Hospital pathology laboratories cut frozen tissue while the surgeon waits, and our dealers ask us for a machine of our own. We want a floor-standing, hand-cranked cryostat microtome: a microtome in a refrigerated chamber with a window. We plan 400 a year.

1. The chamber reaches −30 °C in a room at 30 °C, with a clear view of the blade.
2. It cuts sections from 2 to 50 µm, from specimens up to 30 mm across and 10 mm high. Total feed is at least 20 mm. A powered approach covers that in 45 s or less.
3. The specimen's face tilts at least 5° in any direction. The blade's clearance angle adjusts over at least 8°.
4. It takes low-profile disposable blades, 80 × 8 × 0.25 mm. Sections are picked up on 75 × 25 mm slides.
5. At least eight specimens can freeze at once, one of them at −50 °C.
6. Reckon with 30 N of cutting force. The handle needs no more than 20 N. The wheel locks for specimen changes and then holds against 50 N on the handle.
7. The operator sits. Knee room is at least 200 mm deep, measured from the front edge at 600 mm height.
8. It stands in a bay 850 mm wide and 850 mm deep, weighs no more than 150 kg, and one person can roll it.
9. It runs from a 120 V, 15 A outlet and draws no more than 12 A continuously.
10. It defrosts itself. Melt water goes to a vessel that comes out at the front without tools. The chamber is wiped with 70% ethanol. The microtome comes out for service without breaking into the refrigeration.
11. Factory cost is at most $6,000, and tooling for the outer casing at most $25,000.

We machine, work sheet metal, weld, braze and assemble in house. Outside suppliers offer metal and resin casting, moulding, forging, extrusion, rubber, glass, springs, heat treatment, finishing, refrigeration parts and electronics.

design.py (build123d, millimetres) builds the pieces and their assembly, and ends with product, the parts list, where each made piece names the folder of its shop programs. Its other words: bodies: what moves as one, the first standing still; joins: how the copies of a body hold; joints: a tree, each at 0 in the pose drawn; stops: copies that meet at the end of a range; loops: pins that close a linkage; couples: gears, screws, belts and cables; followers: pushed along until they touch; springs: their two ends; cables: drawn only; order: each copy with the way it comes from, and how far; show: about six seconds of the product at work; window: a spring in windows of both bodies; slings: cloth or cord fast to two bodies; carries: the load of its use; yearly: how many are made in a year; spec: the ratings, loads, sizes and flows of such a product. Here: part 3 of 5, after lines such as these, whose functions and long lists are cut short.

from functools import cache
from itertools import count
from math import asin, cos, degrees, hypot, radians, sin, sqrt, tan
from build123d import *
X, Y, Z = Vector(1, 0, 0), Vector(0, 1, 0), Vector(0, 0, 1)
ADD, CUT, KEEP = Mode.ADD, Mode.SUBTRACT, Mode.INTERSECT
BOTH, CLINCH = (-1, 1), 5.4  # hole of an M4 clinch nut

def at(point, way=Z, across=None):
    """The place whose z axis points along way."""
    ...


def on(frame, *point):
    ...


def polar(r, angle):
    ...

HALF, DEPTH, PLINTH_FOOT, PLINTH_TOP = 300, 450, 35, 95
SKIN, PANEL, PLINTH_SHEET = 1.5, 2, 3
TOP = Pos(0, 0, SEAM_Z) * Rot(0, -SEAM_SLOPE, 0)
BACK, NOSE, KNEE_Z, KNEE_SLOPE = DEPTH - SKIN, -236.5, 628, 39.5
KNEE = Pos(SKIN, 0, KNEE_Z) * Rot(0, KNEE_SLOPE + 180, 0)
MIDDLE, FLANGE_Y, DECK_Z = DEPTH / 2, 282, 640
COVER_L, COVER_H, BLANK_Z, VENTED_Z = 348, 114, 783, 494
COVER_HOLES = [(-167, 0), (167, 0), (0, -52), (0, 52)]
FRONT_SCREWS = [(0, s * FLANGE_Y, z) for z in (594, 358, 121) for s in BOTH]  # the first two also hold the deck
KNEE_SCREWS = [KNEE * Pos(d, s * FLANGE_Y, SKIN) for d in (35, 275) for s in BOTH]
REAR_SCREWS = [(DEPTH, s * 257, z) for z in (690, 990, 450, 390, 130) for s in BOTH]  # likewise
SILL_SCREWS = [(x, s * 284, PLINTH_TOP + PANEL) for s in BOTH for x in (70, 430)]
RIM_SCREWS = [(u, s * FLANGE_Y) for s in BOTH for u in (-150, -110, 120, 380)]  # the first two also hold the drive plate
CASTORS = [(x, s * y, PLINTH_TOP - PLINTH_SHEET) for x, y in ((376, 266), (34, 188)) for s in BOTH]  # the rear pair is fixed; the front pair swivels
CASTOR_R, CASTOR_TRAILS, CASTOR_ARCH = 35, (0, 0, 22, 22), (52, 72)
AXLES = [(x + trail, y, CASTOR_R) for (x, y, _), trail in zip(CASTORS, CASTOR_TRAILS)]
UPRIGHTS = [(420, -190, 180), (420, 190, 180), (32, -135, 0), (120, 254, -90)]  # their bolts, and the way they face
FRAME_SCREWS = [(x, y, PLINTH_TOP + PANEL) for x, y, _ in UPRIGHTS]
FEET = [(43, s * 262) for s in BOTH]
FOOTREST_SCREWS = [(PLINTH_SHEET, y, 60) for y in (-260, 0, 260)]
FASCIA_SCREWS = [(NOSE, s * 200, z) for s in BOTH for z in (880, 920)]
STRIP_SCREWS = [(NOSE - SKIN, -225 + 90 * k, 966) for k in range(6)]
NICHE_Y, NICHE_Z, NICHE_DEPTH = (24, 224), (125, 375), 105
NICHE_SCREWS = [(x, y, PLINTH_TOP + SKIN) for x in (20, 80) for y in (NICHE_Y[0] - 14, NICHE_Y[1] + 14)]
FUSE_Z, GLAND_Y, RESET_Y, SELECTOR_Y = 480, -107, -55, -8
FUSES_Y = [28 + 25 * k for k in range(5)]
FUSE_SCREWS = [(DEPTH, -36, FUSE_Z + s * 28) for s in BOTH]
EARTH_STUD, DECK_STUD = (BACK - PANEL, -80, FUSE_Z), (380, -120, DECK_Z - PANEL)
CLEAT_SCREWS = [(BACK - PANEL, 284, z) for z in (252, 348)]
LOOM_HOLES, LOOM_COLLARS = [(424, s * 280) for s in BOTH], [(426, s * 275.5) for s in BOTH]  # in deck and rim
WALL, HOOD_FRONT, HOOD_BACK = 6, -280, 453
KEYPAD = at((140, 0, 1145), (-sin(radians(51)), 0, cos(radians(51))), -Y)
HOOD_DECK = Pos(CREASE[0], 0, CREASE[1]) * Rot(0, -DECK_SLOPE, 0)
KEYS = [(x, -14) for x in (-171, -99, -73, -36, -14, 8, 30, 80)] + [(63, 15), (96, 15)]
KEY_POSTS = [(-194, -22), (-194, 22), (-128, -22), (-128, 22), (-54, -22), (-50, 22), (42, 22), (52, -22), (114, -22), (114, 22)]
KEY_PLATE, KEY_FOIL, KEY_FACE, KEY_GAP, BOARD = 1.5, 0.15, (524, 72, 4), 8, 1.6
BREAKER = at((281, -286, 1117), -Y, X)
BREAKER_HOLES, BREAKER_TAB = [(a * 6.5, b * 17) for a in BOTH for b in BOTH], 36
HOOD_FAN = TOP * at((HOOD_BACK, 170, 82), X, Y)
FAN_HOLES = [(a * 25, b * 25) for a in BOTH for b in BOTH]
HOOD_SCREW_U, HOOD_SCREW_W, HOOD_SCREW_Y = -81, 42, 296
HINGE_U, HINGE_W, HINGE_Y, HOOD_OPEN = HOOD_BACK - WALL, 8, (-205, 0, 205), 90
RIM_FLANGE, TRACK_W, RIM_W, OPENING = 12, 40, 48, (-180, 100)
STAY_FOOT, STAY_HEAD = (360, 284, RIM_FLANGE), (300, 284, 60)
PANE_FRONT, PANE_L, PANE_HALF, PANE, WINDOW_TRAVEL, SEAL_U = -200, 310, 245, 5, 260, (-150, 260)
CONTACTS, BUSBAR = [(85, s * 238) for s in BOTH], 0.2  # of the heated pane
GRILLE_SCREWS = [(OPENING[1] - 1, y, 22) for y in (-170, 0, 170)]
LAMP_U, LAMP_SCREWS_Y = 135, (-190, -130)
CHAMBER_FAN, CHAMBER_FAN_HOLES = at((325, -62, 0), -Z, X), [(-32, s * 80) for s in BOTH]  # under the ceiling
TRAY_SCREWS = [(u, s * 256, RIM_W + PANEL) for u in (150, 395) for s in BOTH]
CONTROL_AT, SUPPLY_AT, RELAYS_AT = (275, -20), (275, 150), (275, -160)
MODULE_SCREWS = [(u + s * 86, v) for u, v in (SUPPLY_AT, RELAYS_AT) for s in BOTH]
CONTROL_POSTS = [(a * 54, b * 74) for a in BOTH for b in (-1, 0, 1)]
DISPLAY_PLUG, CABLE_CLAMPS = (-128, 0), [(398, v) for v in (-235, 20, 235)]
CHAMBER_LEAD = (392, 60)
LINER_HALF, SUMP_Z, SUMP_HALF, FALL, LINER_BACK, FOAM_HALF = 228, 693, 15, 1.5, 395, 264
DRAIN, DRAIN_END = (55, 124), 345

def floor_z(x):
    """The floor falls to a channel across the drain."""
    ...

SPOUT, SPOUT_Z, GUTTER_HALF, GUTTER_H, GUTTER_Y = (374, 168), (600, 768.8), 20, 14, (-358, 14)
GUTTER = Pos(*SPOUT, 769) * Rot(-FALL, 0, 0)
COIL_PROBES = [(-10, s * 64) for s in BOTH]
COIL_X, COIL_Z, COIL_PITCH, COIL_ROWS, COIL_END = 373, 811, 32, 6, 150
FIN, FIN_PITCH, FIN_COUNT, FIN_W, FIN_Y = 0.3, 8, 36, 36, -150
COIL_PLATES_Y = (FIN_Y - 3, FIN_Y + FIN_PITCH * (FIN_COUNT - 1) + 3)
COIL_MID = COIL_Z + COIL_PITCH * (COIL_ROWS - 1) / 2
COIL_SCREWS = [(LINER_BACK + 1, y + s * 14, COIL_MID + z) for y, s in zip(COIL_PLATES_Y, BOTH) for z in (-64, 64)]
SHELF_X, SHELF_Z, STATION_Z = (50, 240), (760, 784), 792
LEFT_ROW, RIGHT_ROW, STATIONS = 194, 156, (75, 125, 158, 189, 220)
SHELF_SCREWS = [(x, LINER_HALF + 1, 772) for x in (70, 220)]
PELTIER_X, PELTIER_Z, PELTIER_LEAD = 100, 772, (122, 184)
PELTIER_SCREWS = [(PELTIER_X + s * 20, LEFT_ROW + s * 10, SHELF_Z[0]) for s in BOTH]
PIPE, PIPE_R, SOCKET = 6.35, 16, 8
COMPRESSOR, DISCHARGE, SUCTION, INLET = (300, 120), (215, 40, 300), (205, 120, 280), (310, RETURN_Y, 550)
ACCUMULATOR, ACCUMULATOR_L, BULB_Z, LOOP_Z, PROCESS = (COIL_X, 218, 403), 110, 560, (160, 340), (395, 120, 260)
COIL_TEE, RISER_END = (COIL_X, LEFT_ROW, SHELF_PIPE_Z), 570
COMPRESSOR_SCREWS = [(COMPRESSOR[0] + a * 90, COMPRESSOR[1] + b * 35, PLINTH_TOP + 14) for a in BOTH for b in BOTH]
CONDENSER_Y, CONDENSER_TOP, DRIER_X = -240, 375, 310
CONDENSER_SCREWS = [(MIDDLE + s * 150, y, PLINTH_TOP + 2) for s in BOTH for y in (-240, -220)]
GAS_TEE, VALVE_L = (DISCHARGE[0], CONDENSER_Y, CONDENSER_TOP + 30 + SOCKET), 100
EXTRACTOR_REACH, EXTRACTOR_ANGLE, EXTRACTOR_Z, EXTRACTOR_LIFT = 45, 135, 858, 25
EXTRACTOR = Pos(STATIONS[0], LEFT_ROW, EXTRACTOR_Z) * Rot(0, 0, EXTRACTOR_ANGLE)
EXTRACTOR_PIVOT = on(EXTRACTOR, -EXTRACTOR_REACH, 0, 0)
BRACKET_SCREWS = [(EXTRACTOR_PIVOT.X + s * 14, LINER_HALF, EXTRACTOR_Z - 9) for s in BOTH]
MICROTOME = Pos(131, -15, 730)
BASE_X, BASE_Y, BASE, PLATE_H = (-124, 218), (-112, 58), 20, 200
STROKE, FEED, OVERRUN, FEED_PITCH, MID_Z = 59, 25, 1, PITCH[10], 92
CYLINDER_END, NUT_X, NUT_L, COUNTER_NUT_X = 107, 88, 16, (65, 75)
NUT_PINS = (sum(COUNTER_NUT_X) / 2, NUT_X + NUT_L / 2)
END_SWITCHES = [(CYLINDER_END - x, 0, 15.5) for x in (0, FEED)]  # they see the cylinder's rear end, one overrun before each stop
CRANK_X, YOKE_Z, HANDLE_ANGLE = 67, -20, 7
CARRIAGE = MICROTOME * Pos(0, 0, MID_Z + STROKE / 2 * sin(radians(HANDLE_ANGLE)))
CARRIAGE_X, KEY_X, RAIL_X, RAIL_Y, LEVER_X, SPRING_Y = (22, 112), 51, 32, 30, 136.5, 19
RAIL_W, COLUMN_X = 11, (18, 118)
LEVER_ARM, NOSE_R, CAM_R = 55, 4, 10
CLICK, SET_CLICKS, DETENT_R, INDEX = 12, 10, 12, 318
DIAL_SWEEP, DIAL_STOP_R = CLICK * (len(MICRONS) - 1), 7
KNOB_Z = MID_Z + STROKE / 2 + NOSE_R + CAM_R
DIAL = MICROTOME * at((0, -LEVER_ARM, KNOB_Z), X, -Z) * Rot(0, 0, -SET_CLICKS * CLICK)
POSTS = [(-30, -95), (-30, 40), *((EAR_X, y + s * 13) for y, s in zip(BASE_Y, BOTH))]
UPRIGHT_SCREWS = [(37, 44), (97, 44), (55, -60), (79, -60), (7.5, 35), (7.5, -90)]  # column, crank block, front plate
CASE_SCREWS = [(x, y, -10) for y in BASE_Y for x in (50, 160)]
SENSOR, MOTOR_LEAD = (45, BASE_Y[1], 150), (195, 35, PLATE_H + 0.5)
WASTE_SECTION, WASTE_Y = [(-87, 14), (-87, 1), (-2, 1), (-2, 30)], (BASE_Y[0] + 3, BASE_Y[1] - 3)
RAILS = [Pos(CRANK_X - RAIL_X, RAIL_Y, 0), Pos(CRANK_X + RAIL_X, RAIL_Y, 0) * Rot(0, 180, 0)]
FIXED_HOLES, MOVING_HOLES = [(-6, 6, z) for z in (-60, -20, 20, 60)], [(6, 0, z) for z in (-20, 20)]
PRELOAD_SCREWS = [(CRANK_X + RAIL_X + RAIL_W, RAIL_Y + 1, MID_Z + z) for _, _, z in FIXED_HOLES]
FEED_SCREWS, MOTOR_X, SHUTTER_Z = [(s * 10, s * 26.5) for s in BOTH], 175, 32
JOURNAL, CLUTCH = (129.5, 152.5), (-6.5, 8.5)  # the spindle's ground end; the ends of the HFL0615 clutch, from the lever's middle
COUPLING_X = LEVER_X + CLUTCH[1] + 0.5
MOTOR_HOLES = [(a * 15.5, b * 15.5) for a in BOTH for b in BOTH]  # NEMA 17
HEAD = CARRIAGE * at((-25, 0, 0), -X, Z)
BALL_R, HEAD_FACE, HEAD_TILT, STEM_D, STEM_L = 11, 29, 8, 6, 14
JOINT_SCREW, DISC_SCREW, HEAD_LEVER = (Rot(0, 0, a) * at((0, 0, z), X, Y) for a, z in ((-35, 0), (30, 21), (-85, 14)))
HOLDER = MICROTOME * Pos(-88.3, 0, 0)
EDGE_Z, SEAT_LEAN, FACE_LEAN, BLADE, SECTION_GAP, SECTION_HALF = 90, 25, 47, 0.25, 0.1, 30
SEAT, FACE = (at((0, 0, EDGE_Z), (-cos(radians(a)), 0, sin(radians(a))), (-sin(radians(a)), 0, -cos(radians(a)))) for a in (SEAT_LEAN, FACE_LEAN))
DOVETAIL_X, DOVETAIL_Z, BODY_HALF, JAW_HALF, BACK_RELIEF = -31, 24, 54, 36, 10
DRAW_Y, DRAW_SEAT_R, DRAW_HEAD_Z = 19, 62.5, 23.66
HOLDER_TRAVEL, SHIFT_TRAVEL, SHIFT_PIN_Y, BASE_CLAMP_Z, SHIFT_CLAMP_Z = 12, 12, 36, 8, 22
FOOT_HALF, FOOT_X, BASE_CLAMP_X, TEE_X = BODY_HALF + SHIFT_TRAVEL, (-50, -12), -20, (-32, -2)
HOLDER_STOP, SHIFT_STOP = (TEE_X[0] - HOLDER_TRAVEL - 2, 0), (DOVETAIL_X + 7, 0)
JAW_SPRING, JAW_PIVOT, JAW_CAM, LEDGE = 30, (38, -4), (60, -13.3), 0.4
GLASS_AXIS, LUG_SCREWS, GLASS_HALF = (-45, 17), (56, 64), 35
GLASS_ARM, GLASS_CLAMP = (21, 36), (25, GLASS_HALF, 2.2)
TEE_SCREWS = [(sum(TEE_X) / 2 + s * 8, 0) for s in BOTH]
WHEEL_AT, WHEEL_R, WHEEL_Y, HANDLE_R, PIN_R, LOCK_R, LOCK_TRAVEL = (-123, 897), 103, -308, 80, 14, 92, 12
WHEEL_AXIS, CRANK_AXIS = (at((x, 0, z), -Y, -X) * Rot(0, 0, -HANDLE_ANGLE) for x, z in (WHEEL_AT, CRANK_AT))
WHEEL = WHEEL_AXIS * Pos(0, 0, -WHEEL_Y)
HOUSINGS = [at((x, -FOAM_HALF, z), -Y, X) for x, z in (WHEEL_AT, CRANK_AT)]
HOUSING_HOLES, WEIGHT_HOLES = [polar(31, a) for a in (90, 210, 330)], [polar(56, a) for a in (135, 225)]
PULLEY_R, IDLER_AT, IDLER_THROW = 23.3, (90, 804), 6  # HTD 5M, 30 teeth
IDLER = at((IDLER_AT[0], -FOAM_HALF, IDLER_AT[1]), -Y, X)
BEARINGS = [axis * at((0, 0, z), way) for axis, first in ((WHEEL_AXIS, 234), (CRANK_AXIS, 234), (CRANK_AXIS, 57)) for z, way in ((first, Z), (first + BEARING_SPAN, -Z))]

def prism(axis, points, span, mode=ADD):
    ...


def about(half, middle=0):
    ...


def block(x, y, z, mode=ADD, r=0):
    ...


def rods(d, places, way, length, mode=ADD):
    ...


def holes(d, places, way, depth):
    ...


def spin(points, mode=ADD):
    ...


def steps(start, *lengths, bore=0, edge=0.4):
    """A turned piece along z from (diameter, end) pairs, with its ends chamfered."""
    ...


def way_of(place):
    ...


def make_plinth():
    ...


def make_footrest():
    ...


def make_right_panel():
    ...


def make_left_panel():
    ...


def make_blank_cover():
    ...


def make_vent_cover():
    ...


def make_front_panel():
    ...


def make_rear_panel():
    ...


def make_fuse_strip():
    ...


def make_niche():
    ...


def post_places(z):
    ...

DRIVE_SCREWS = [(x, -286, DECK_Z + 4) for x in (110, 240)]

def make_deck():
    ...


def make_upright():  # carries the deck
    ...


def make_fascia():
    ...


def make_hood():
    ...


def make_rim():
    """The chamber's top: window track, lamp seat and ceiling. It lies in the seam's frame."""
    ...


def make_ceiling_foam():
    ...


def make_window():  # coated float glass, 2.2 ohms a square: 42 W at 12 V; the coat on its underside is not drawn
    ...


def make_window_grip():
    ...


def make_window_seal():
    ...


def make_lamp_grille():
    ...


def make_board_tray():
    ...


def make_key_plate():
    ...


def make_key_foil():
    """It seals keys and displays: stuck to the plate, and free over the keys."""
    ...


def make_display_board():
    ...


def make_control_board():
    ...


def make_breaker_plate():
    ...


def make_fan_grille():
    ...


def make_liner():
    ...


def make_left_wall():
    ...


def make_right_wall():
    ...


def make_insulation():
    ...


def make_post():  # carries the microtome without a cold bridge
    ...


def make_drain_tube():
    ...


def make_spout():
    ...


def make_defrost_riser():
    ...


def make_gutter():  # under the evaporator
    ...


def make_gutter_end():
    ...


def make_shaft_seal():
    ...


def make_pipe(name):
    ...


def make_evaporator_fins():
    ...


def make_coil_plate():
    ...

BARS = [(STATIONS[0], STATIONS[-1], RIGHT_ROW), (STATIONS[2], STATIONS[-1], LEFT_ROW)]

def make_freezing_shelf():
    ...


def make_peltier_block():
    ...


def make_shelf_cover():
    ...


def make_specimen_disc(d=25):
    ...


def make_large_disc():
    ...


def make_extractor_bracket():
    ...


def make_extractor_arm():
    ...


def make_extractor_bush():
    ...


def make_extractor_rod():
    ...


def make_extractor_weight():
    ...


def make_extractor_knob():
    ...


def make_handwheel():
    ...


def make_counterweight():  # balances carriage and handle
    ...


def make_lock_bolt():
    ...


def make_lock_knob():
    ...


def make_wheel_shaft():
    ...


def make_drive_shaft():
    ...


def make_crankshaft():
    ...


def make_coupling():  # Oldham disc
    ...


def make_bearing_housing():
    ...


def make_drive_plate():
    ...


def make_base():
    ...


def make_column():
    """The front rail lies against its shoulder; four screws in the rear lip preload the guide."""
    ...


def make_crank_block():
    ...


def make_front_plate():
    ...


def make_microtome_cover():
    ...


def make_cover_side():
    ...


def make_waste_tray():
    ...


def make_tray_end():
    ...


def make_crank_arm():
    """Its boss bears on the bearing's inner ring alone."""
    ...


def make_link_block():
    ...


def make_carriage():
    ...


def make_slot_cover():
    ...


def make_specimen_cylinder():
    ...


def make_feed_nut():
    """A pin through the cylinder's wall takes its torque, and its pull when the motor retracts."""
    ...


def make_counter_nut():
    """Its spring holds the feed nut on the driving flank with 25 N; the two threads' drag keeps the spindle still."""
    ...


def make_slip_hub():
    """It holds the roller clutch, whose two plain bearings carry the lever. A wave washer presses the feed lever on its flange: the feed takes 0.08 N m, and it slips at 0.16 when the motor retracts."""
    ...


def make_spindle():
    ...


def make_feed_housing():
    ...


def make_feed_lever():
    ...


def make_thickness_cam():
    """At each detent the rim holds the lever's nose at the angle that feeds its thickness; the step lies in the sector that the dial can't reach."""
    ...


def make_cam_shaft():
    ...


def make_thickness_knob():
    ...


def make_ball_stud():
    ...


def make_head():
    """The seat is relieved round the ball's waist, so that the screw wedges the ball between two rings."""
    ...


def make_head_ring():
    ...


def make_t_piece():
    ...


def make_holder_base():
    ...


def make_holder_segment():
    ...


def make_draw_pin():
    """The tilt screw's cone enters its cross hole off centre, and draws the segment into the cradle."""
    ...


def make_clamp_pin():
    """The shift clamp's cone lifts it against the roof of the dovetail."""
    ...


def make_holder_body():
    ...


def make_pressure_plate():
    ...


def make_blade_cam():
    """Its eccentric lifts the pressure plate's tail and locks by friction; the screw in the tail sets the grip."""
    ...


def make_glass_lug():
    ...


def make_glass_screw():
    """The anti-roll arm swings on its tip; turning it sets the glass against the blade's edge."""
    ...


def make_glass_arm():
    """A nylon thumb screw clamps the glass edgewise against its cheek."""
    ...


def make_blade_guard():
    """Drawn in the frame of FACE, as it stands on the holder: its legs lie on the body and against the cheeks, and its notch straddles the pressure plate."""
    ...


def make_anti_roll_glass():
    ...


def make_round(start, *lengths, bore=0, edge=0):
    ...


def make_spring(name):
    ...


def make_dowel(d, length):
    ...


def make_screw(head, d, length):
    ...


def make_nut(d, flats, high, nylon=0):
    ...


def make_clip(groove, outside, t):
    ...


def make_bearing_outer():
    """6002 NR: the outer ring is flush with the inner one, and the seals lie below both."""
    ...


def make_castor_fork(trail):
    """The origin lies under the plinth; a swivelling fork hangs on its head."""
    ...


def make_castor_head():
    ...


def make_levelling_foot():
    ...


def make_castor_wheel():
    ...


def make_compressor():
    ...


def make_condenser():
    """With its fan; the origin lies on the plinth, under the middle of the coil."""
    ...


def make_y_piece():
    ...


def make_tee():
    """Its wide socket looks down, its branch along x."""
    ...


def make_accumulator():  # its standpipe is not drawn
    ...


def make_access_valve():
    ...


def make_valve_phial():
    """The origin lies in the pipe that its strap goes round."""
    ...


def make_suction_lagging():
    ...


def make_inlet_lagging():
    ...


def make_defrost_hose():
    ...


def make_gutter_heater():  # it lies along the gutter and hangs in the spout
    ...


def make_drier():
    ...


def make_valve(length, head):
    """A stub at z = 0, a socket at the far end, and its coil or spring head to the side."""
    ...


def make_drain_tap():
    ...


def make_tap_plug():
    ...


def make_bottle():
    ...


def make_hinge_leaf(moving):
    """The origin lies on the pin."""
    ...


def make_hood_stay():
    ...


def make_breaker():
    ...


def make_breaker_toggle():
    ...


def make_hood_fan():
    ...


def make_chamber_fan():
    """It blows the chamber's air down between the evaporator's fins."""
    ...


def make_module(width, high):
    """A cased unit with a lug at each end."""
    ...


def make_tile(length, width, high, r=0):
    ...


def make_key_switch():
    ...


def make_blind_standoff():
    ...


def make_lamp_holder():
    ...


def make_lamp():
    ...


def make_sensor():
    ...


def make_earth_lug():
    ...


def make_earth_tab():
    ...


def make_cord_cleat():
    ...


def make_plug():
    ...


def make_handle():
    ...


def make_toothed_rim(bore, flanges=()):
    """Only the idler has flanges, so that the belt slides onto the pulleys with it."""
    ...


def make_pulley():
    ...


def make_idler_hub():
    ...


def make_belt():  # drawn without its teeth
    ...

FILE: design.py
@cache
def make_rail(moving):
    """The fixed rail is drawn with the roller cage; preloaded, the pair has no play."""
    with BuildPart() as p:
        if moving:
            prism("z", [(0.3, -6), (RAIL_W, -6), (RAIL_W, 5), (0.3, 5), (0.3, 1.9), (2.2, 0), (0.3, -1.9)], about(40))
            holes(4.3, [(x, -6, z) for x, _, z in MOVING_HOLES], Y, 11)
            holes(7.2, [(x, 1, z) for x, _, z in MOVING_HOLES], Y, 4)
        else:
            prism("z", [(-0.3, -5), (-0.3, -2.5), (2.2, 0), (-0.3, 2.5), (-0.3, 6), (-RAIL_W, 6), (-RAIL_W, -5)], about(80))
            holes(5, FIXED_HOLES, -Y, 11)
    return p.part


def make_feed_motor():
    with BuildPart() as p:
        block(about(21), about(21), (0, 39), r=4)
        rods(21.95, [(0, 0)], -Z, 2)
        holes(3, MOTOR_HOLES, Z, 5)
        holes(5.05, [(0, 0, -2)], Z, 12)
    return p.part


def make_motor_coupling():
    with BuildPart() as p:
        steps(0, (14, 18), bore=5)
        holes(6, [(0, 0)], Z, 8)
        holes(3, [(0, 0, z) for z in (4, 14)], Y, 7)
    return p.part


@cache
def make_point_screw(d, *point):
    """A set screw with a dog or a cone, given as (r, z) from the tip."""
    with BuildPart() as p:
        spin([(0, point[0][1]), *point, (d / 2, 0), (0, 0)])
        prism("z", [polar(0.28 * d, 60 * k) for k in range(6)], (0, -0.4 * d), CUT)
    return p.part


def make_wing_screw(d, length):
    with BuildPart() as p:
        steps(-length, (d, 0), (10, 8))
        prism("y", [(-5, 2), (5, 2), (12, 7, 2), (12, 14, 3), (-12, 14, 3), (-12, 7, 2)], about(2))
    return p.part


def make_clamp_lever(length, point):
    with BuildPart() as p:
        spin([(0, -length), *([(3 - point, -length)] if point < 3 else []), (3, point - length), (3, 0), (5, 0), (5, 3), (7, 3), (7, 14, 2), (0, 14)])
        prism("z", [(0, -5), (52, -3.5, 3), (52, 3.5, 3), (0, 5)], (8, 13.5))
    return p.part


def make_lever_cap():
    with BuildPart() as p:
        spin([(2.8, 0), (4.5, 0), (4.5, 20, 3), (0, 20), (0, 18), (2.8, 18)])
    return p.part


def make_blade():  # low-profile disposable blade, 80 x 8 x 0.25
    with BuildPart() as p:
        prism("y", [(0, -BLADE / 2), (0.35, 0), (8, 0), (8, -BLADE), (0.35, -BLADE)], about(40))
    return p.part


# Places
REAR = at((BACK, 0, 0), X, Y)
STRIP = REAR * Pos(0, FUSE_Z, 0)
TRAY = TOP * Pos(0, 0, RIM_W + PANEL)
CONTROL = TRAY * Pos(*CONTROL_AT, 8)
HINGE = TOP * Pos(HINGE_U, 0, HINGE_W)
HOOD_SCREWS = [TOP * at((HOOD_SCREW_U, s * HOOD_SCREW_Y, HOOD_SCREW_W), Y * s) for s in BOTH]
TOGGLE, TOGGLE_SWING = BREAKER * Pos(0, 0, 2), 35
TAP = at((*DRAIN, DRAIN_END - 11), -X, Z)
COVERS = [at((MIDDLE, -HALF, z), -Y, X) for z in (BLANK_Z, VENTED_Z)]
PULLEYS = [axis * Pos(0, 0, 270) for axis in (WHEEL_AXIS, CRANK_AXIS)]
CRANK = CRANK_AXIS * Pos(0, 0, 47)
CRANK_PIN = on(CRANK, STROKE / 2, 0, -10.8)
FEED_AXIS = CARRIAGE * at((0, 0, 0), X, Z)
SPINDLE_BEARINGS = [FEED_AXIS * at((0, 0, z), way) for z, way in ((111, Z), (125, -Z))]
DETENT = MICROTOME * at((2.3, -LEVER_ARM, KNOB_Z - DETENT_R), X)
LOCK = WHEEL * Pos(LOCK_R, 0, 0)
JAW = HOLDER * FACE
BLADE_CAM = JAW * at((JAW_CAM[0], 0, JAW_CAM[1]), Y, -X)
BLADE_LEVER = BLADE_CAM * at((7, 0, BODY_HALF + 7), X)
GLASS_PIVOT = JAW * at((0, *GLASS_AXIS), X, -Z)
TILT_SCREW = HOLDER * at((FOOT_X[0], DRAW_Y, BASE_CLAMP_Z), -X)
BASE_CLAMP = HOLDER * at((BASE_CLAMP_X, -67, BASE_CLAMP_Z), -Y, X) * Rot(0, 0, 144)
SHIFT_CLAMP = HOLDER * at((DOVETAIL_X, SHIFT_PIN_Y + 32.6, SHIFT_CLAMP_Z), Y, X) * Rot(0, 0, -25)
PLUG = HOOD_DECK * at((-354, 110, 11), Y, X)
DRIER = Pos(DRIER_X, CONDENSER_Y, CONDENSER_TOP + 22)
PRESSURE_SWITCH = DRIER * at((0, 30 - SOCKET, 50), Y)
HUB = FEED_AXIS * Pos(0, 0, LEVER_X)
COIL_VALVE = Pos(GAS_TEE) * at((0, SOCKET, 0), Y, X)
COIL_PROBE, CUT_OUT_BULB = (at((COIL_X + x, COIL_PLATES_Y[1] + 6, COIL_MID + z), Y) for x, z in COIL_PROBES)
SHELF_CUT_OUT = at((160, LEFT_ROW - PIPE_R, SHELF_Z[0]), -Z, X)
SIDES = list(zip(BOTH, ("Right panel-1", "Left panel-1")))
CLINCHED = [  # sheet, its screws, their way, and how far on the nuts stand
    *((panel, [q for q in map(Vector, screws) if q.Y * s > 0], way, SKIN + PANEL) for s, panel in SIDES for screws, way in (
        (FRONT_SCREWS[2:], X), (REAR_SCREWS[2:], -X), ([k.position for k in KNEE_SCREWS], -way_of(KNEE)), ([on(TOP, *q, SKIN) for q in RIM_SCREWS[2:]], -way_of(TOP)))),
    ("Right panel-1", [on(cover, *q, 0) for cover in COVERS for q in COVER_HOLES], Y, PANEL), ("Plinth-1", NICHE_SCREWS, -Z, SKIN + PLINTH_SHEET),
    ("Deck-1", FRONT_SCREWS[:2], X, SKIN + 2 * PANEL), ("Deck-1", REAR_SCREWS[:2], -X, SKIN + 2 * PANEL), ("Fuse strip-1", FUSE_SCREWS, -X, SKIN + PANEL),
    ("Coil plate-1", COIL_SCREWS[:2], -X, 1 + PANEL), ("Coil plate-2", COIL_SCREWS[2:], -X, 1 + PANEL), ("Left wall-1", BRACKET_SCREWS, Y, 1),
    ("Board tray-1", [on(TRAY, *q, 0) for q in MODULE_SCREWS], -way_of(TOP), PANEL),
]
EARTH_STUDS = [at(EARTH_STUD, -X, Z), at(DECK_STUD, -Z, X)]
EARTH_TABS = {  # five in the cabinet, three in the chamber, one in the hood
    **{panel: at((BACK - PANEL, s * 270, 560), -X, Z) for s, panel in SIDES}, "Front panel-1": at((SKIN, -100, 565), X, Z), "Rear panel-1": at((BACK, -80, 612), -X, Z),
    "Plinth-1": Pos(425, -60, PLINTH_TOP), "Liner-1": at((LINER_BACK, 185, 1000), -X, Z), "Lamp grille-1": TOP * Pos(125, 100, -46),
    "Microtome cover-1": MICROTOME * at((150, BASE_Y[1] + 1, 180), Y, X), "Breaker plate-1": BREAKER * at((BREAKER_TAB, 0, 0), -Z, X),
}

if __name__ == "__main__":
    tapping, short_tapping, panel_screw = make_screw("pan", 4.2, 16), make_screw("pan", 4.2, 13), make_screw("button", 4, 8)
    lock_nut, small_lock_nut = make_nut(6, 10, 5.2, 1.8), make_nut(4, 7, 3.2, 1.8)
    disc, post, housing, seal, coil_plate = make_specimen_disc(), make_post(), make_bearing_housing(), make_window_seal(), make_coil_plate()
    hairpin, return_bend, hand_lever, lever_cap = make_pipe("Hairpin"), make_pipe("Return bend"), make_dowel(6, 40), make_lever_cap()
    upright, gutter_end, tray_end = make_upright(), make_gutter_end(), make_tray_end()
    discs = [HEAD * Pos(0, 0, HEAD_FACE)] + [Pos(x, y, STATION_Z) for first, _, y in BARS for x in STATIONS if x >= first]
    assembly = Compound(children=[
        Pos() * make_plinth(),  # Plinth-1
        Pos() * make_footrest(),  # Footrest-1
        *[at(q, X) * tapping for q in FOOTREST_SCREWS],  # Footrest screw
        *[Pos(q) * make_castor_fork(0) for q in CASTORS[:2]],  # Castor fork
        *[Pos(q) * make_castor_head() for q in CASTORS[2:]],  # Swivel head
        *[Pos(q) * make_castor_fork(CASTOR_TRAILS[2]) for q in CASTORS[2:]],  # Swivel fork
        *[at(q, Y) * make_castor_wheel() for q in AXLES[:2]],  # Castor wheel
        *[at(q, Y) * make_castor_wheel() for q in AXLES[2:]],  # Swivel wheel
        *[Pos(x, y, PLINTH_TOP) * make_screw("cap", 8, 16) for x, y, _ in CASTORS],  # Castor screw
        *[Pos(*q) * make_levelling_foot() for q in FEET],  # Levelling foot
        *[Pos(*q, PLINTH_TOP) * make_nut(12, 19, 10) for q in FEET],  # Foot nut
        *[Pos(x, y) * Rot(0, 0, a) * upright for x, y, a in UPRIGHTS],  # Upright
        *[Pos(q) * make_screw("cap", 6, 14) for q in FRAME_SCREWS],  # Frame screw
        *[at((x, y, DECK_Z), -Z) * make_round(0, (6, 16)) for x, y, _ in UPRIGHTS],  # Deck stud
        *[at((x, y, DECK_Z - 2 * PANEL), -Z) * lock_nut for x, y, _ in UPRIGHTS],  # Deck nut
        Pos() * make_right_panel(),  # Right panel-1
        Pos() * make_left_panel(),  # Left panel-1
        *[Pos(q) * make_screw("cap", 6, 14) for q in SILL_SCREWS],  # Sill screw
        *[at((x, y, PLINTH_TOP - PLINTH_SHEET), -Z) * lock_nut for x, y, _ in SILL_SCREWS + COMPRESSOR_SCREWS + CONDENSER_SCREWS + FRAME_SCREWS],  # Plinth nut
        *[at(q, way) * Pos(0, 0, depth) * make_round(-0.9, (CLINCH, 0), (7.9, 2), bore=4) for _, screws, way, depth in CLINCHED for q in screws],  # Clinch nut
        *[place * make_earth_tab() for place in EARTH_TABS.values()],  # Earth tab
        COVERS[0] * make_blank_cover(),  # Blank cover-1
        COVERS[1] * make_vent_cover(),  # Vent cover-1
        *[cover * Pos(*q, SKIN) * make_screw("pan", 4, 6) for cover in COVERS for q in COVER_HOLES],  # Cover screw
        Pos() * make_front_panel(),  # Front panel-1
        *[at(q, -X) * panel_screw for q in FRONT_SCREWS],  # Front screw
        *[place * panel_screw for place in KNEE_SCREWS],  # Knee screw
        *[at(q, -X) * tapping for q in STRIP_SCREWS],  # Strip screw
        Pos() * make_fascia(),  # Fascia-1
        *[at(q, X) * tapping for q in FASCIA_SCREWS],  # Fascia screw
        REAR * make_rear_panel(),  # Rear panel-1
        *[at(q, X) * panel_screw for q in REAR_SCREWS],  # Rear screw
        STRIP * Pos(0, 0, -PANEL) * make_fuse_strip(),  # Fuse strip-1
        *[at(q, X) * panel_screw for q in FUSE_SCREWS],  # Fuse strip screw
        *[STRIP * Pos(y, 0) * make_round(-44, (10, -12), (12, 0), (17, 3), (13, 9), edge=1) for y in FUSES_Y],  # Fuse holder
        STRIP * Pos(RESET_Y, 0) * make_round(-30, (10, -12), (12, 0), (15, 3), (8, 7), edge=1),  # Temperature cut-out-1
        *[STRIP * Pos(y, 0, -PANEL - 3) * make_nut(12, 14, 3) for y in (RESET_Y, *FUSES_Y)],  # Panel nut
        STRIP * Pos(SELECTOR_Y, 0) * make_round(-30, (14, -12), (16, 0), (26, 3), (18, 14), edge=1),  # Voltage selector-1
        STRIP * Pos(GLAND_Y, 0) * make_round(-8, (16, 0), (21, 3.5), (15.2, 5.5), (21, 20), (16, 25), bore=9),  # Cord gland-1
        *[STRIP * Pos(y, 0, -PANEL - 5) * make_nut(16, 22, 5) for y in (GLAND_Y, SELECTOR_Y)],  # Gland nut
        *[place * Pos(0, 0, -PANEL) * make_round(0, (4, 10)) for place in EARTH_STUDS],  # Earth stud
        *[place * make_round(0, (8, 0.6), bore=4.3) for place in EARTH_STUDS],  # Earth lock washer
        *[place * Pos(0, 0, 0.6) * make_earth_lug() for place in EARTH_STUDS],  # Earth lug
        *[place * Pos(0, 0, 1.4) * small_lock_nut for place in EARTH_STUDS],  # Earth nut
        Pos(BACK, CLEAT_SCREWS[0][1], 300) * make_cord_cleat(),  # Cord cleat-1
        *[at(q, -X) * panel_screw for q in CLEAT_SCREWS],  # Cleat screw
        PLUG * make_plug(),  # Mains plug-1
        Pos() * make_niche(),  # Niche-1
        *[Pos(q) * panel_screw for q in NICHE_SCREWS],  # Niche screw
        Pos(*DRAIN, NICHE_Z[0]) * make_bottle(),  # Bottle-1
        Pos(*DRAIN) * make_drain_tube(),  # Drain tube-1
        GUTTER * make_gutter(),  # Gutter-1
        *[GUTTER * Pos(0, y) * gutter_end for y in (GUTTER_Y[0] - 1, GUTTER_Y[1])],  # Gutter end
        Pos(*SPOUT) * make_spout(),  # Spout-1
        Pos() * make_gutter_heater(),  # Gutter heater-1
        Pos() * make_defrost_hose(),  # Defrost hose-1
        Pos(*SPOUT, SPOUT_Z[0] + 6) * make_round(0, (14.2, 6), bore=12.8),  # Hose clip-1
        Pos(*DRAIN, DRAIN_END) * make_drain_tap(),  # Drain tap-1
        TAP * make_tap_plug(),  # Tap plug-1

        Pos(*COMPRESSOR, PLINTH_TOP) * make_compressor(),  # Compressor-1
        *[Pos(q) * make_screw("cap", 6, 25) for q in COMPRESSOR_SCREWS],  # Compressor screw
        Pos(MIDDLE, CONDENSER_Y, PLINTH_TOP) * make_condenser(),  # Condenser-1
        *[Pos(q) * make_screw("cap", 6, 14) for q in CONDENSER_SCREWS],  # Condenser screw
        *[at(q, way, X) * Pos(0, 0, -SOCKET) * make_y_piece() for q, way in ((DISCHARGE, Z), (INLET, -Z))],  # Y piece
        *[place * make_valve(VALVE_L, 34) for place in (Pos(DISCHARGE) * Pos(0, 8, 20), COIL_VALVE)],  # Defrost valve
        *[at(q, Z, way) * make_tee() for q, way in ((GAS_TEE, Y), (COIL_TEE, -X))],  # Pipe tee
        Pos(ACCUMULATOR) * make_accumulator(),  # Accumulator-1
        Pos(PROCESS) * make_access_valve(),  # Access valve-1

        Pos(*ACCUMULATOR[:2], BULB_Z) * make_valve_phial(),  # Valve phial-1
        Pos(INLET) * at((0, -8, -20), -Z, Y) * make_valve(90, 26),  # Expansion valve-1
        DRIER * make_drier(),  # Drier-1
        PRESSURE_SWITCH * make_round(0, (PIPE, 20), (18, 48)),  # Pressure switch-1
        Pos() * make_pipe("Discharge pipe"),  # Discharge pipe-1
        Pos() * make_pipe("Hot gas pipe"),  # Hot gas pipe-1
        Pos() * make_pipe("Liquid pipe"),  # Liquid pipe-1
        Pos() * make_pipe("Shelf coil"),  # Shelf coil-1
        Pos() * make_pipe("Suction pipe"),  # Suction pipe-1
        Pos() * make_pipe("Suction loop"),  # Suction loop-1
        Pos() * make_pipe("Coil inlet"),  # Coil inlet-1
        Pos() * make_pipe("Defrost pipe"),  # Defrost pipe-1
        Pos(*COIL_TEE[:2]) * make_defrost_riser(),  # Defrost riser-1
        Pos() * make_suction_lagging(),  # Suction lagging-1
        Pos() * make_inlet_lagging(),  # Inlet lagging-1
        COIL_PROBE * make_round(-30, (6, 0)),  # Coil sensor-1
        CUT_OUT_BULB * make_round(-60, (6, 0)),  # Cut-out phial-1
        at((COIL_X, FIN_Y, COIL_MID), Y, X) * make_evaporator_fins(),  # Evaporator fins-1
        *[at((COIL_X, y, COIL_MID), Z * s, X) * coil_plate for y, s in zip(COIL_PLATES_Y, BOTH)],  # Coil plate
        *[Pos(COIL_X, COIL_END, COIL_Z + COIL_PITCH * k) * hairpin for k in (0, 2, 4)],  # Hairpin
        *[Pos(COIL_X, COIL_END, COIL_Z + COIL_PITCH * k) * return_bend for k in (1, 3)],  # Return bend
        *[at(q, X) * make_screw("button", 4, 6) for q in COIL_SCREWS],  # Coil screw

        Pos() * make_deck(),  # Deck-1
        *[place * make_round(-4, (21.4, -2), (20, 0), (26, 2), bore=16) for place in (*(Pos(*q, DECK_Z) for q in LOOM_HOLES), TRAY * Pos(*CHAMBER_LEAD))],  # Grommet
        Pos() * make_liner(),  # Liner-1
        Pos() * make_left_wall(),  # Left wall-1
        Pos() * make_right_wall(),  # Right wall-1
        Pos() * make_insulation(),  # Insulation-1
        *[Pos(q) * post for q in post_places(DECK_Z)],  # Post
        *[at(q, -Z) * make_screw("cap", 6, 16) for q in post_places(DECK_Z - PANEL)],  # Post screw
        *[Pos(x, y, floor_z(x) - 0.4) * make_round(0, (26, 18.5), bore=17.5) for x, y, _ in post_places(0)[:2]],  # Front post seal
        *[Pos(x, y, floor_z(x) - 0.4) * make_round(0, (26, 12.5), bore=17.5) for x, y, _ in post_places(0)[2:]],  # Post seal
        Pos() * make_freezing_shelf(),  # Freezing shelf-1
        *[at(q, Y) * make_screw("button", 5, 10) for q in SHELF_SCREWS],  # Shelf screw
        Pos(PELTIER_X, LEFT_ROW, PELTIER_Z) * make_tile(30, 30, 4),  # Peltier module-1
        Pos(PELTIER_X, LEFT_ROW, PELTIER_Z + 4) * make_peltier_block(),  # Peltier block-1
        Pos(*PELTIER_LEAD, PELTIER_Z + 4) * make_round(0, (4, 12)),  # Block sensor-1
        SHELF_CUT_OUT * make_tile(20, 8, 4, 1),  # Shelf cut-out-1
        *[at(q, -Z) * make_screw("cap", 3, 25) for q in PELTIER_SCREWS],  # Peltier screw
        Pos() * make_shelf_cover(),  # Shelf cover-1
        at((220, 80, SHELF_Z[1] + 11), -Z, Y) * make_blade_guard(),  # Blade guard-1
        *[place * disc for place in discs],  # Specimen disc
        *[place * Pos(0, 0, 2) * Torus(11.95, 0.75) for place in discs],  # Disc ring
        Pos(STATIONS[1], LEFT_ROW, STATION_Z) * make_large_disc(),  # Large disc-1
        Pos(EXTRACTOR_PIVOT) * make_extractor_bracket(),  # Extractor bracket-1
        *[at(q, -Y) * Pos(0, 0, 8) * make_screw("cap", 4, 12) for q in BRACKET_SCREWS],  # Bracket screw
        EXTRACTOR * make_extractor_arm(),  # Extractor arm-1
        Pos(EXTRACTOR_PIVOT) * Pos(0, 0, 10) * make_round(0, (12, 0.5), bore=6.4),  # Pivot washer-1
        Pos(EXTRACTOR_PIVOT) * make_round(-8, (5, 0), (5.96, 10.55), (11, 14), edge=0.5),  # Pivot screw-1
        EXTRACTOR * make_extractor_bush(),  # Extractor bush-1
        EXTRACTOR * make_extractor_rod(),  # Extractor rod-1
        EXTRACTOR * Pos(0, 0, -EXTRACTOR_LIFT) * make_extractor_weight(),  # Extractor weight-1
        EXTRACTOR * Pos(0, 0, 24) * make_extractor_knob(),  # Extractor knob-1

        Pos() * make_drive_plate(),  # Drive plate-1
        *[Pos(q) * make_screw("cap", 5, 14) for q in DRIVE_SCREWS],  # Drive plate screw
        *[at((x, y, DECK_Z - PANEL), -Z) * make_nut(5, 8, 4.7, 1.5) for x, y, _ in DRIVE_SCREWS],  # Drive plate nut
        *[place * housing for place in HOUSINGS],  # Bearing housing
        *[place * Pos(*q, 4) * make_screw("button", 5, 10) for place in HOUSINGS for q in HOUSING_HOLES],  # Housing screw
        *[place * make_bearing_outer() for place in BEARINGS],  # Bearing outer
        *[place * make_round(0, (20.4, 9), bore=15) for place in BEARINGS],  # Bearing inner
        WHEEL * make_wheel_shaft(),  # Wheel shaft-1
        WHEEL * Pos(0, 0, -75.3) * make_clip(12, 23, 1.3),  # Shaft clip-1
        CRANK_AXIS * Pos(0, 0, 234) * make_drive_shaft(),  # Drive shaft-1
        CRANK_AXIS * Pos(0, 0, LINER_HALF - 4) * make_shaft_seal(),  # Shaft seal-1
        *[place * make_pulley() for place in PULLEYS],  # Pulley
        *[place * at((-14.5, 0, 4.4), -X) * make_screw("set", 5, 8) for place in PULLEYS],  # Pulley screw
        IDLER * Pos(IDLER_THROW, 0) * make_round(0, (6, 30)),  # Idler stud-1
        IDLER * make_idler_hub(),  # Idler hub-1
        IDLER * Pos(0, 0, 6) * make_toothed_rim(30.05, (8, 25)),  # Idler-1
        IDLER * Pos(IDLER_THROW, 0, 22) * lock_nut,  # Idler nut-1
        at((0, -FOAM_HALF - 15.5, 0), -Y, X) * make_belt(),  # Belt-1
        WHEEL * make_handwheel(),  # Handwheel-1
        WHEEL * Pos(PIN_R, 0, -11) * make_dowel(5, 28),  # Drive pin-1
        WHEEL * Pos(0, 0, 26) * make_round(0, (19, 4), bore=8.4),  # Wheel washer-1
        WHEEL * Pos(0, 0, 30) * make_screw("cap", 8, 20),  # Wheel screw-1
        WHEEL * Pos(0, 0, 1) * make_counterweight(),  # Counterweight-1
        *[WHEEL * at((*q, 1), -Z) * make_screw("button", 5, 35) for q in WEIGHT_HOLES],  # Weight screw
        WHEEL * Pos(HANDLE_R, 0, 38) * make_round(-14, (8, 0), (15, 4), (10, 62), (13, 66)),  # Handle stud-1
        WHEEL * Pos(HANDLE_R, 0, 38) * make_handle(),  # Handle-1
        LOCK * make_lock_bolt(),  # Lock bolt-1
        LOCK * Pos(0, 0, 15) * Torus(3.45, 0.75),  # Friction ring-1
        LOCK * at((0, 0, 11 + LOCK_TRAVEL), X) * make_lock_knob(),  # Lock knob-1
        at((WHEEL_AT[0], 0.6 - HALF, WHEEL_AT[1] + LOCK_R), Y) * make_round(0, (15, 12), bore=10),  # Catch bush-1

        MICROTOME * make_base(),  # Base-1
        *[MICROTOME * Pos(*q, -7) * make_screw("cap", 6, 25) for q in POSTS],  # Base screw
        MICROTOME * make_column(),  # Column-1
        MICROTOME * make_crank_block(),  # Crank block-1
        MICROTOME * make_front_plate(),  # Front plate-1
        *[MICROTOME * at((*q, 7 - BASE), -Z) * make_screw("cap", 6, 25) for q in UPRIGHT_SCREWS],  # Upright screw
        MICROTOME * make_microtome_cover(),  # Microtome cover-1
        MICROTOME * make_cover_side(),  # Cover side-1
        *[MICROTOME * at(q, Y * q[1]) * Pos(0, 0, 1) * make_screw("button", 4, 8) for q in CASE_SCREWS],  # Case screw
        MICROTOME * at(SENSOR, Y, X) * Pos(0, 0, 1) * make_sensor(),  # Sensor-1
        MICROTOME * Pos(MOTOR_LEAD) * make_round(-2, (11.2, 0), (10, 1), (14, 3), bore=6),  # Small grommet-1
        MICROTOME * at(SENSOR, -Y) * make_nut(4, 7, 3.2),  # Sensor nut-1
        TOP * CHAMBER_FAN * make_chamber_fan(),  # Chamber fan-1
        *[TOP * CHAMBER_FAN * Pos(*q, 2) * tapping for q in CHAMBER_FAN_HOLES],  # Chamber fan screw
        MICROTOME * make_waste_tray(),  # Waste tray-1
        *[MICROTOME * Pos(0, y) * tray_end for y in (WASTE_Y[0] - 1, WASTE_Y[1])],  # Tray end
        CRANK_AXIS * Pos(0, 0, 114) * make_coupling(),  # Coupling-1
        CRANK_AXIS * Pos(0, 0, 93) * make_crankshaft(),  # Crankshaft-1
        CRANK * make_crank_arm(),  # Crank arm-1
        CRANK * at((-14.5, 0, 5), -X) * make_screw("set", 5, 8),  # Crank screw-1
        CRANK * Pos(STROKE / 2, 0, -10) * make_dowel(8, 20),  # Crank pin-1
        at(CRANK_PIN, -Y, X) * make_link_block(),  # Link block-1
        *[MICROTOME * Pos(0, 0, MID_Z) * rail * make_rail(False) for rail in RAILS],  # Fixed rail
        *[MICROTOME * Pos(0, 16, MID_Z) * rail * at(q, Y) * make_screw("cap", 5, 25) for rail in RAILS for q in FIXED_HOLES],  # Column screw
        *[MICROTOME * at(q, X) * Pos(0, 0, 8) * make_screw("set", 4, 8) for q in PRELOAD_SCREWS],  # Preload screw
        *[CARRIAGE * rail * make_rail(True) for rail in RAILS],  # Moving rail
        *[CARRIAGE * Pos(0, 1, 0) * rail * at(q, Y) * make_screw("cap", 4, 14) for rail in RAILS for q in MOVING_HOLES],  # Rail screw
        CARRIAGE * make_carriage(),  # Carriage-1
        *[FEED_AXIS * Pos(0, 0, x) * make_round(0, (34.05, 20), bore=30) for x in (23, 59)],  # Cylinder bush
        CARRIAGE * Pos(KEY_X, 0, 12) * make_dowel(5, 28),  # Key pin-1
        FEED_AXIS * Pos(0, 0, CARRIAGE_X[0] - 1) * make_slot_cover(),  # Slot cover-1
        *[CARRIAGE * at((CARRIAGE_X[0] - 1, 0, s * SHUTTER_Z), -X) * make_screw("button", 3, 6) for s in BOTH],  # Slot cover screw
        FEED_AXIS * make_specimen_cylinder(),  # Specimen cylinder-1
        FEED_AXIS * Pos(0, 0, NUT_X) * make_feed_nut(),  # Feed nut-1
        FEED_AXIS * make_counter_nut(),  # Counter nut-1
        FEED_AXIS * Pos(0, 0, COUNTER_NUT_X[1]) * make_spring("Nut spring"),  # Nut spring-1
        *[FEED_AXIS * at((0, 6.7, x), Y) * make_dowel(3, 8) for x in NUT_PINS],  # Nut pin
        *[CARRIAGE * Pos(q) * make_round(0, (4, 25)) for q in END_SWITCHES],  # End sensor
        FEED_AXIS * make_spindle(),  # Spindle-1
        CARRIAGE * make_feed_housing(),  # Feed housing-1
        *[CARRIAGE * at((CARRIAGE_X[1] + 30, *q), X) * make_screw("cap", 4, 40) for q in FEED_SCREWS],  # Feed housing screw
        *[place * make_round(0.2, (18, 1), (16, 4.8), bore=11.1) for place in SPINDLE_BEARINGS],  # Spindle bearing outer
        *[place * make_round(0, (11, 5), bore=8) for place in SPINDLE_BEARINGS],  # Spindle bearing inner
        FEED_AXIS * Pos(0, 0, 125) * make_nut(8, 13, 4),  # Spindle nut-1
        HUB * make_round(CLUTCH[0], (10.04, CLUTCH[1]), bore=6.03),  # One-way clutch-1
        HUB * make_slip_hub(),  # Slip hub-1
        HUB * make_round(3.5, (20, 4.05), bore=15.2),  # Wave washer-1
        HUB * Pos(0, 0, 4.05) * Rot(0, 0, -90) * make_clip(12, 23, 1.3),  # Hub clip-1
        CARRIAGE * Pos(LEVER_X, 0, 0) * make_feed_lever(),  # Feed lever-1
        CARRIAGE * at((LEVER_X, SPRING_Y, -39), -Z) * make_screw("set", 5, 35),  # Lever stop-1
        CARRIAGE * at((LEVER_X, SPRING_Y, -33), -Z) * make_nut(5, 8, 2.5),  # Stop nut-1
        CARRIAGE * Pos(LEVER_X, SPRING_Y, 2) * make_spring("Feed spring"),  # Feed spring-1
        CARRIAGE * Pos(LEVER_X, SPRING_Y, 32) * make_screw("set", 6, 10),  # Spring screw-1
        FEED_AXIS * Pos(0, 0, COUPLING_X) * make_motor_coupling(),  # Motor coupling-1
        *[FEED_AXIS * at((0, r + 4, COUPLING_X + z), Y) * make_screw("set", 3, 4) for r, z in ((3, 4), (2.5, 14))],  # Coupling screw
        CARRIAGE * at((MOTOR_X, 0, 0), X, Y) * make_feed_motor(),  # Feed motor-1
        FEED_AXIS * Pos(0, 0, MOTOR_X) * make_round(-20, (5, 10)),  # Motor shaft-1
        *[CARRIAGE * at((MOTOR_X - 6, *q), -X) * make_screw("cap", 3, 10) for q in MOTOR_HOLES],  # Motor screw
        DIAL * make_cam_shaft(),  # Cam shaft-1
        *[MICROTOME * at((x, -LEVER_ARM, KNOB_Z), X, -Z) * make_clip(6, 12, 0.7) for x in (CRANK_X - 22.78, CRANK_X + 22.08)],  # Cam clip
        DIAL * Pos(0, 0, LEVER_X) * make_thickness_cam(),  # Thickness cam-1
        DIAL * make_thickness_knob(),  # Thickness knob-1
        MICROTOME * at((-2.5, -LEVER_ARM, KNOB_Z + DIAL_STOP_R), X) * make_dowel(3, 12),  # Dial stop-1
        *[DIAL * at((0, 9.2, z), Y) * make_screw("set", 4, 6) for z in (LEVER_X, -9)],  # Dial screw
        DETENT * Pos(0, 0, -1.48) * Sphere(1.5),  # Detent ball-1
        DETENT * make_spring("Detent spring"),  # Detent spring-1
        HEAD * make_ball_stud(),  # Ball stud-1
        HEAD * make_head(),  # Head-1
        HEAD * make_head_ring(),  # Head ring-1
        HEAD * JOINT_SCREW * Pos(0, 0, BALL_R + 16) * make_wing_screw(5, 16),  # Joint screw-1
        HEAD * DISC_SCREW * Pos(0, 0, STEM_D / 2 + 25) * make_wing_screw(4, 25),  # Disc screw-1
        *[place * Pos(0, 0, -10) * hand_lever for place in (HEAD * HEAD_LEVER * Pos(0, 0, 22), BLADE_LEVER)],  # Hand lever
        *[place * Pos(0, 0, 12) * lever_cap for place in (HEAD * HEAD_LEVER * Pos(0, 0, 22), BLADE_LEVER)],  # Lever cap

        HOLDER * make_t_piece(),  # T piece-1
        *[HOLDER * Pos(*q, 6) * make_screw("cap", 4, 14) for q in TEE_SCREWS],  # T piece screw
        HOLDER * Pos(*HOLDER_STOP, 5) * make_dowel(4, 12),  # Holder stop-1
        HOLDER * at((*SHIFT_STOP, 16.7), -Z) * make_screw("set", 4, 16),  # Shift stop-1
        HOLDER * make_holder_base(),  # Holder base-1
        HOLDER * make_holder_segment(),  # Holder segment-1
        HOLDER * Pos(DOVETAIL_X, DRAW_Y) * make_draw_pin(),  # Draw pin-1
        TILT_SCREW * make_point_screw(5, (0.5, -16), (2.5, -14)),  # Tilt screw-1
        BASE_CLAMP * make_clamp_lever(55, 0.6),  # Base clamp-1
        SHIFT_CLAMP * make_clamp_lever(32, 3),  # Shift clamp-1
        HOLDER * Pos(DOVETAIL_X, SHIFT_PIN_Y, SHIFT_CLAMP_Z) * make_clamp_pin(),  # Clamp pin-1
        HOLDER * make_holder_body(),  # Holder body-1
        HOLDER * SEAT * make_blade(),  # Blade-1
        JAW * make_pressure_plate(),  # Pressure plate-1
        *[JAW * at((JAW_PIVOT[0], s * (JAW_HALF + 17.1), JAW_PIVOT[1]), Y * s) * make_point_screw(6, (2, -20), (2, -17), (3, -17)) for s in BOTH],  # Jaw pin
        JAW * Pos(JAW_SPRING, 0, -15.5) * make_spring("Jaw spring"),  # Jaw spring-1
        JAW * Pos(JAW_CAM[0], 0, -0.5) * make_screw("set", 6, 8),  # Jaw screw-1
        BLADE_CAM * make_blade_cam(),  # Blade cam-1
        BLADE_CAM * Pos(0, 0, -BODY_HALF - 1.12) * make_clip(8, 16, 1),  # Blade cam clip-1
        JAW * make_glass_lug(),  # Glass lug-1
        *[JAW * Pos(t, GLASS_AXIS[0], 6) * make_screw("cap", 3, 10) for t in LUG_SCREWS],  # Lug screw
        GLASS_PIVOT * make_glass_screw(),  # Glass screw-1
        GLASS_PIVOT * Pos(0, 0, 50) * make_spring("Glass spring"),  # Glass spring-1
        GLASS_PIVOT * Pos(0, 0, GLASS_ARM[0] - 0.72) * make_clip(3.2, 7, 0.6),  # Arm clip-1
        JAW * make_glass_arm(),  # Glass arm-1
        JAW * make_anti_roll_glass(),  # Anti-roll glass-1
        JAW * at(GLASS_CLAMP, Y) * Pos(0, 0, 10) * make_round(-10, (4, 0), (9, 5), edge=0.4),  # Glass clamp screw-1

        TOP * make_rim(),  # Rim-1
        *[TOP * Pos(*q, RIM_FLANGE) * make_screw("cap", 4, 20) for q in RIM_SCREWS],  # Rim screw
        *[TOP * Pos(0, 0, w) * make_ceiling_foam() for w in (15, 0)],  # Ceiling foam
        TOP * make_lamp_grille(),  # Lamp grille-1
        *[TOP * at(q, -X) * tapping for q in GRILLE_SCREWS],  # Grille screw
        TOP * Pos(LAMP_U, 0, 0) * make_lamp_holder(),  # Lamp holder-1
        *[TOP * at((LAMP_U, y, -3), -Z) * tapping for y in LAMP_SCREWS_Y],  # Lamp screw
        TOP * at((LAMP_U, LAMP_SCREWS_Y[1] - 12, -19), Y, X) * make_lamp(),  # Lamp-1
        *[TOP * at((0, s * (PANE_HALF - 0.5), TRACK_W + 4), Y * s, X) * seal for s in BOTH],  # Window seal
        TOP * Pos(PANE_FRONT, 0, TRACK_W) * make_window(),  # Window-1
        *[TOP * Pos(PANE_FRONT + PANE_L / 2, v, TRACK_W - BUSBAR) * make_tile(PANE_L - 10, 6, BUSBAR) for _, v in CONTACTS],  # Busbar
        *[TOP * Pos(*q, TRACK_W - BUSBAR) * make_round(-16, (4.95, -0.6), (3, 0)) for q in CONTACTS],  # Window contact
        TOP * Pos(*CHAMBER_LEAD, 16) * make_round(0, (15, 16), bore=9),  # Lead seal-1
        TOP * Pos(PANE_FRONT + 2, 0, TRACK_W + PANE) * make_window_grip(),  # Window grip-1
        TOP * Pos(0, 0, RIM_W) * make_board_tray(),  # Board tray-1
        *[TOP * Pos(q) * tapping for q in TRAY_SCREWS],  # Tray screw
        *[CONTROL * Pos(*q, -10) * make_round(0, (4.2, 10), bore=3) for q in CONTROL_POSTS],  # Standoff
        CONTROL * make_control_board(),  # Control board-1
        *[CONTROL * Pos(*q, BOARD) * make_screw("pan", 3, 6) for q in CONTROL_POSTS],  # Board screw
        TRAY * Pos(*SUPPLY_AT) * make_module(97, 38),  # Power supply-1
        TRAY * Pos(*RELAYS_AT) * make_module(70, 30),  # Relay module-1
        *[TRAY * Pos(*q, 2) * make_screw("pan", 4, 6) for q in MODULE_SCREWS],  # Module screw
        *[TRAY * Pos(*q) * make_tile(20, 20, 8, 2) for q in CABLE_CLAMPS],  # Cable clamp
        HINGE * make_hinge_leaf(False),  # Fixed leaf-1
        *[TOP * Pos(426, y, RIM_FLANGE + 2) * short_tapping for y in HINGE_Y],  # Leaf screw
        HINGE * make_hinge_leaf(True),  # Moving leaf-1
        Pos() * make_hood(),  # Hood-1
        TOP * make_hood_stay(),  # Hood stay-1
        *[TOP * at(q, way) * Pos(0, 0, 1.5) * short_tapping for q, way in ((STAY_FOOT, Z), (STAY_HEAD, -Z))],  # Stay screw
        *[TOP * at((HOOD_BACK, y, 30), X) * make_screw("button", 4, 10) for y in HINGE_Y],  # Hinge screw
        *[place * make_screw("button", 4, 12) for place in HOOD_SCREWS],  # Hood screw
        *[place * Pos(0, 0, 292.5 - HOOD_SCREW_Y) * make_round(-8, (5, 0), bore=4) for place in HOOD_SCREWS],  # Rim insert
        HOOD_FAN * Pos(0, 0, -WALL - 1) * make_fan_grille(),  # Fan grille-1
        HOOD_FAN * Pos(0, 0, -WALL - 21) * make_hood_fan(),  # Hood fan-1
        *[HOOD_FAN * Pos(*q) * make_screw("button", 4, 35) for q in FAN_HOLES],  # Fan screw
        *[HOOD_FAN * at((*q, -WALL - 21), -Z) * small_lock_nut for q in FAN_HOLES],  # Fan nut
        BREAKER * make_breaker_plate(),  # Breaker plate-1
        BREAKER * make_breaker(),  # Breaker-1
        TOGGLE * Rot(TOGGLE_SWING / 2, 0, 0) * make_breaker_toggle(),  # Breaker toggle-1
        *[BREAKER * Pos(*q, SKIN) * make_screw("pan", 3, 12) for q in BREAKER_HOLES],  # Breaker screw
        KEYPAD * make_key_plate(),  # Key plate-1
        KEYPAD * Pos(0, 0, KEY_PLATE) * make_key_foil(),  # Key foil-1
        *[KEYPAD * Pos(*q, -KEY_GAP) * make_blind_standoff() for q in KEY_POSTS],  # Key standoff
        KEYPAD * Pos(0, 0, -KEY_GAP - BOARD) * make_display_board(),  # Display board-1
        *[KEYPAD * at((*q, -KEY_GAP - BOARD), -Z) * make_screw("pan", 3, 6) for q in KEY_POSTS],  # Display screw
        *[KEYPAD * Pos(*q, -KEY_GAP) * make_key_switch() for q in KEYS],  # Key switch
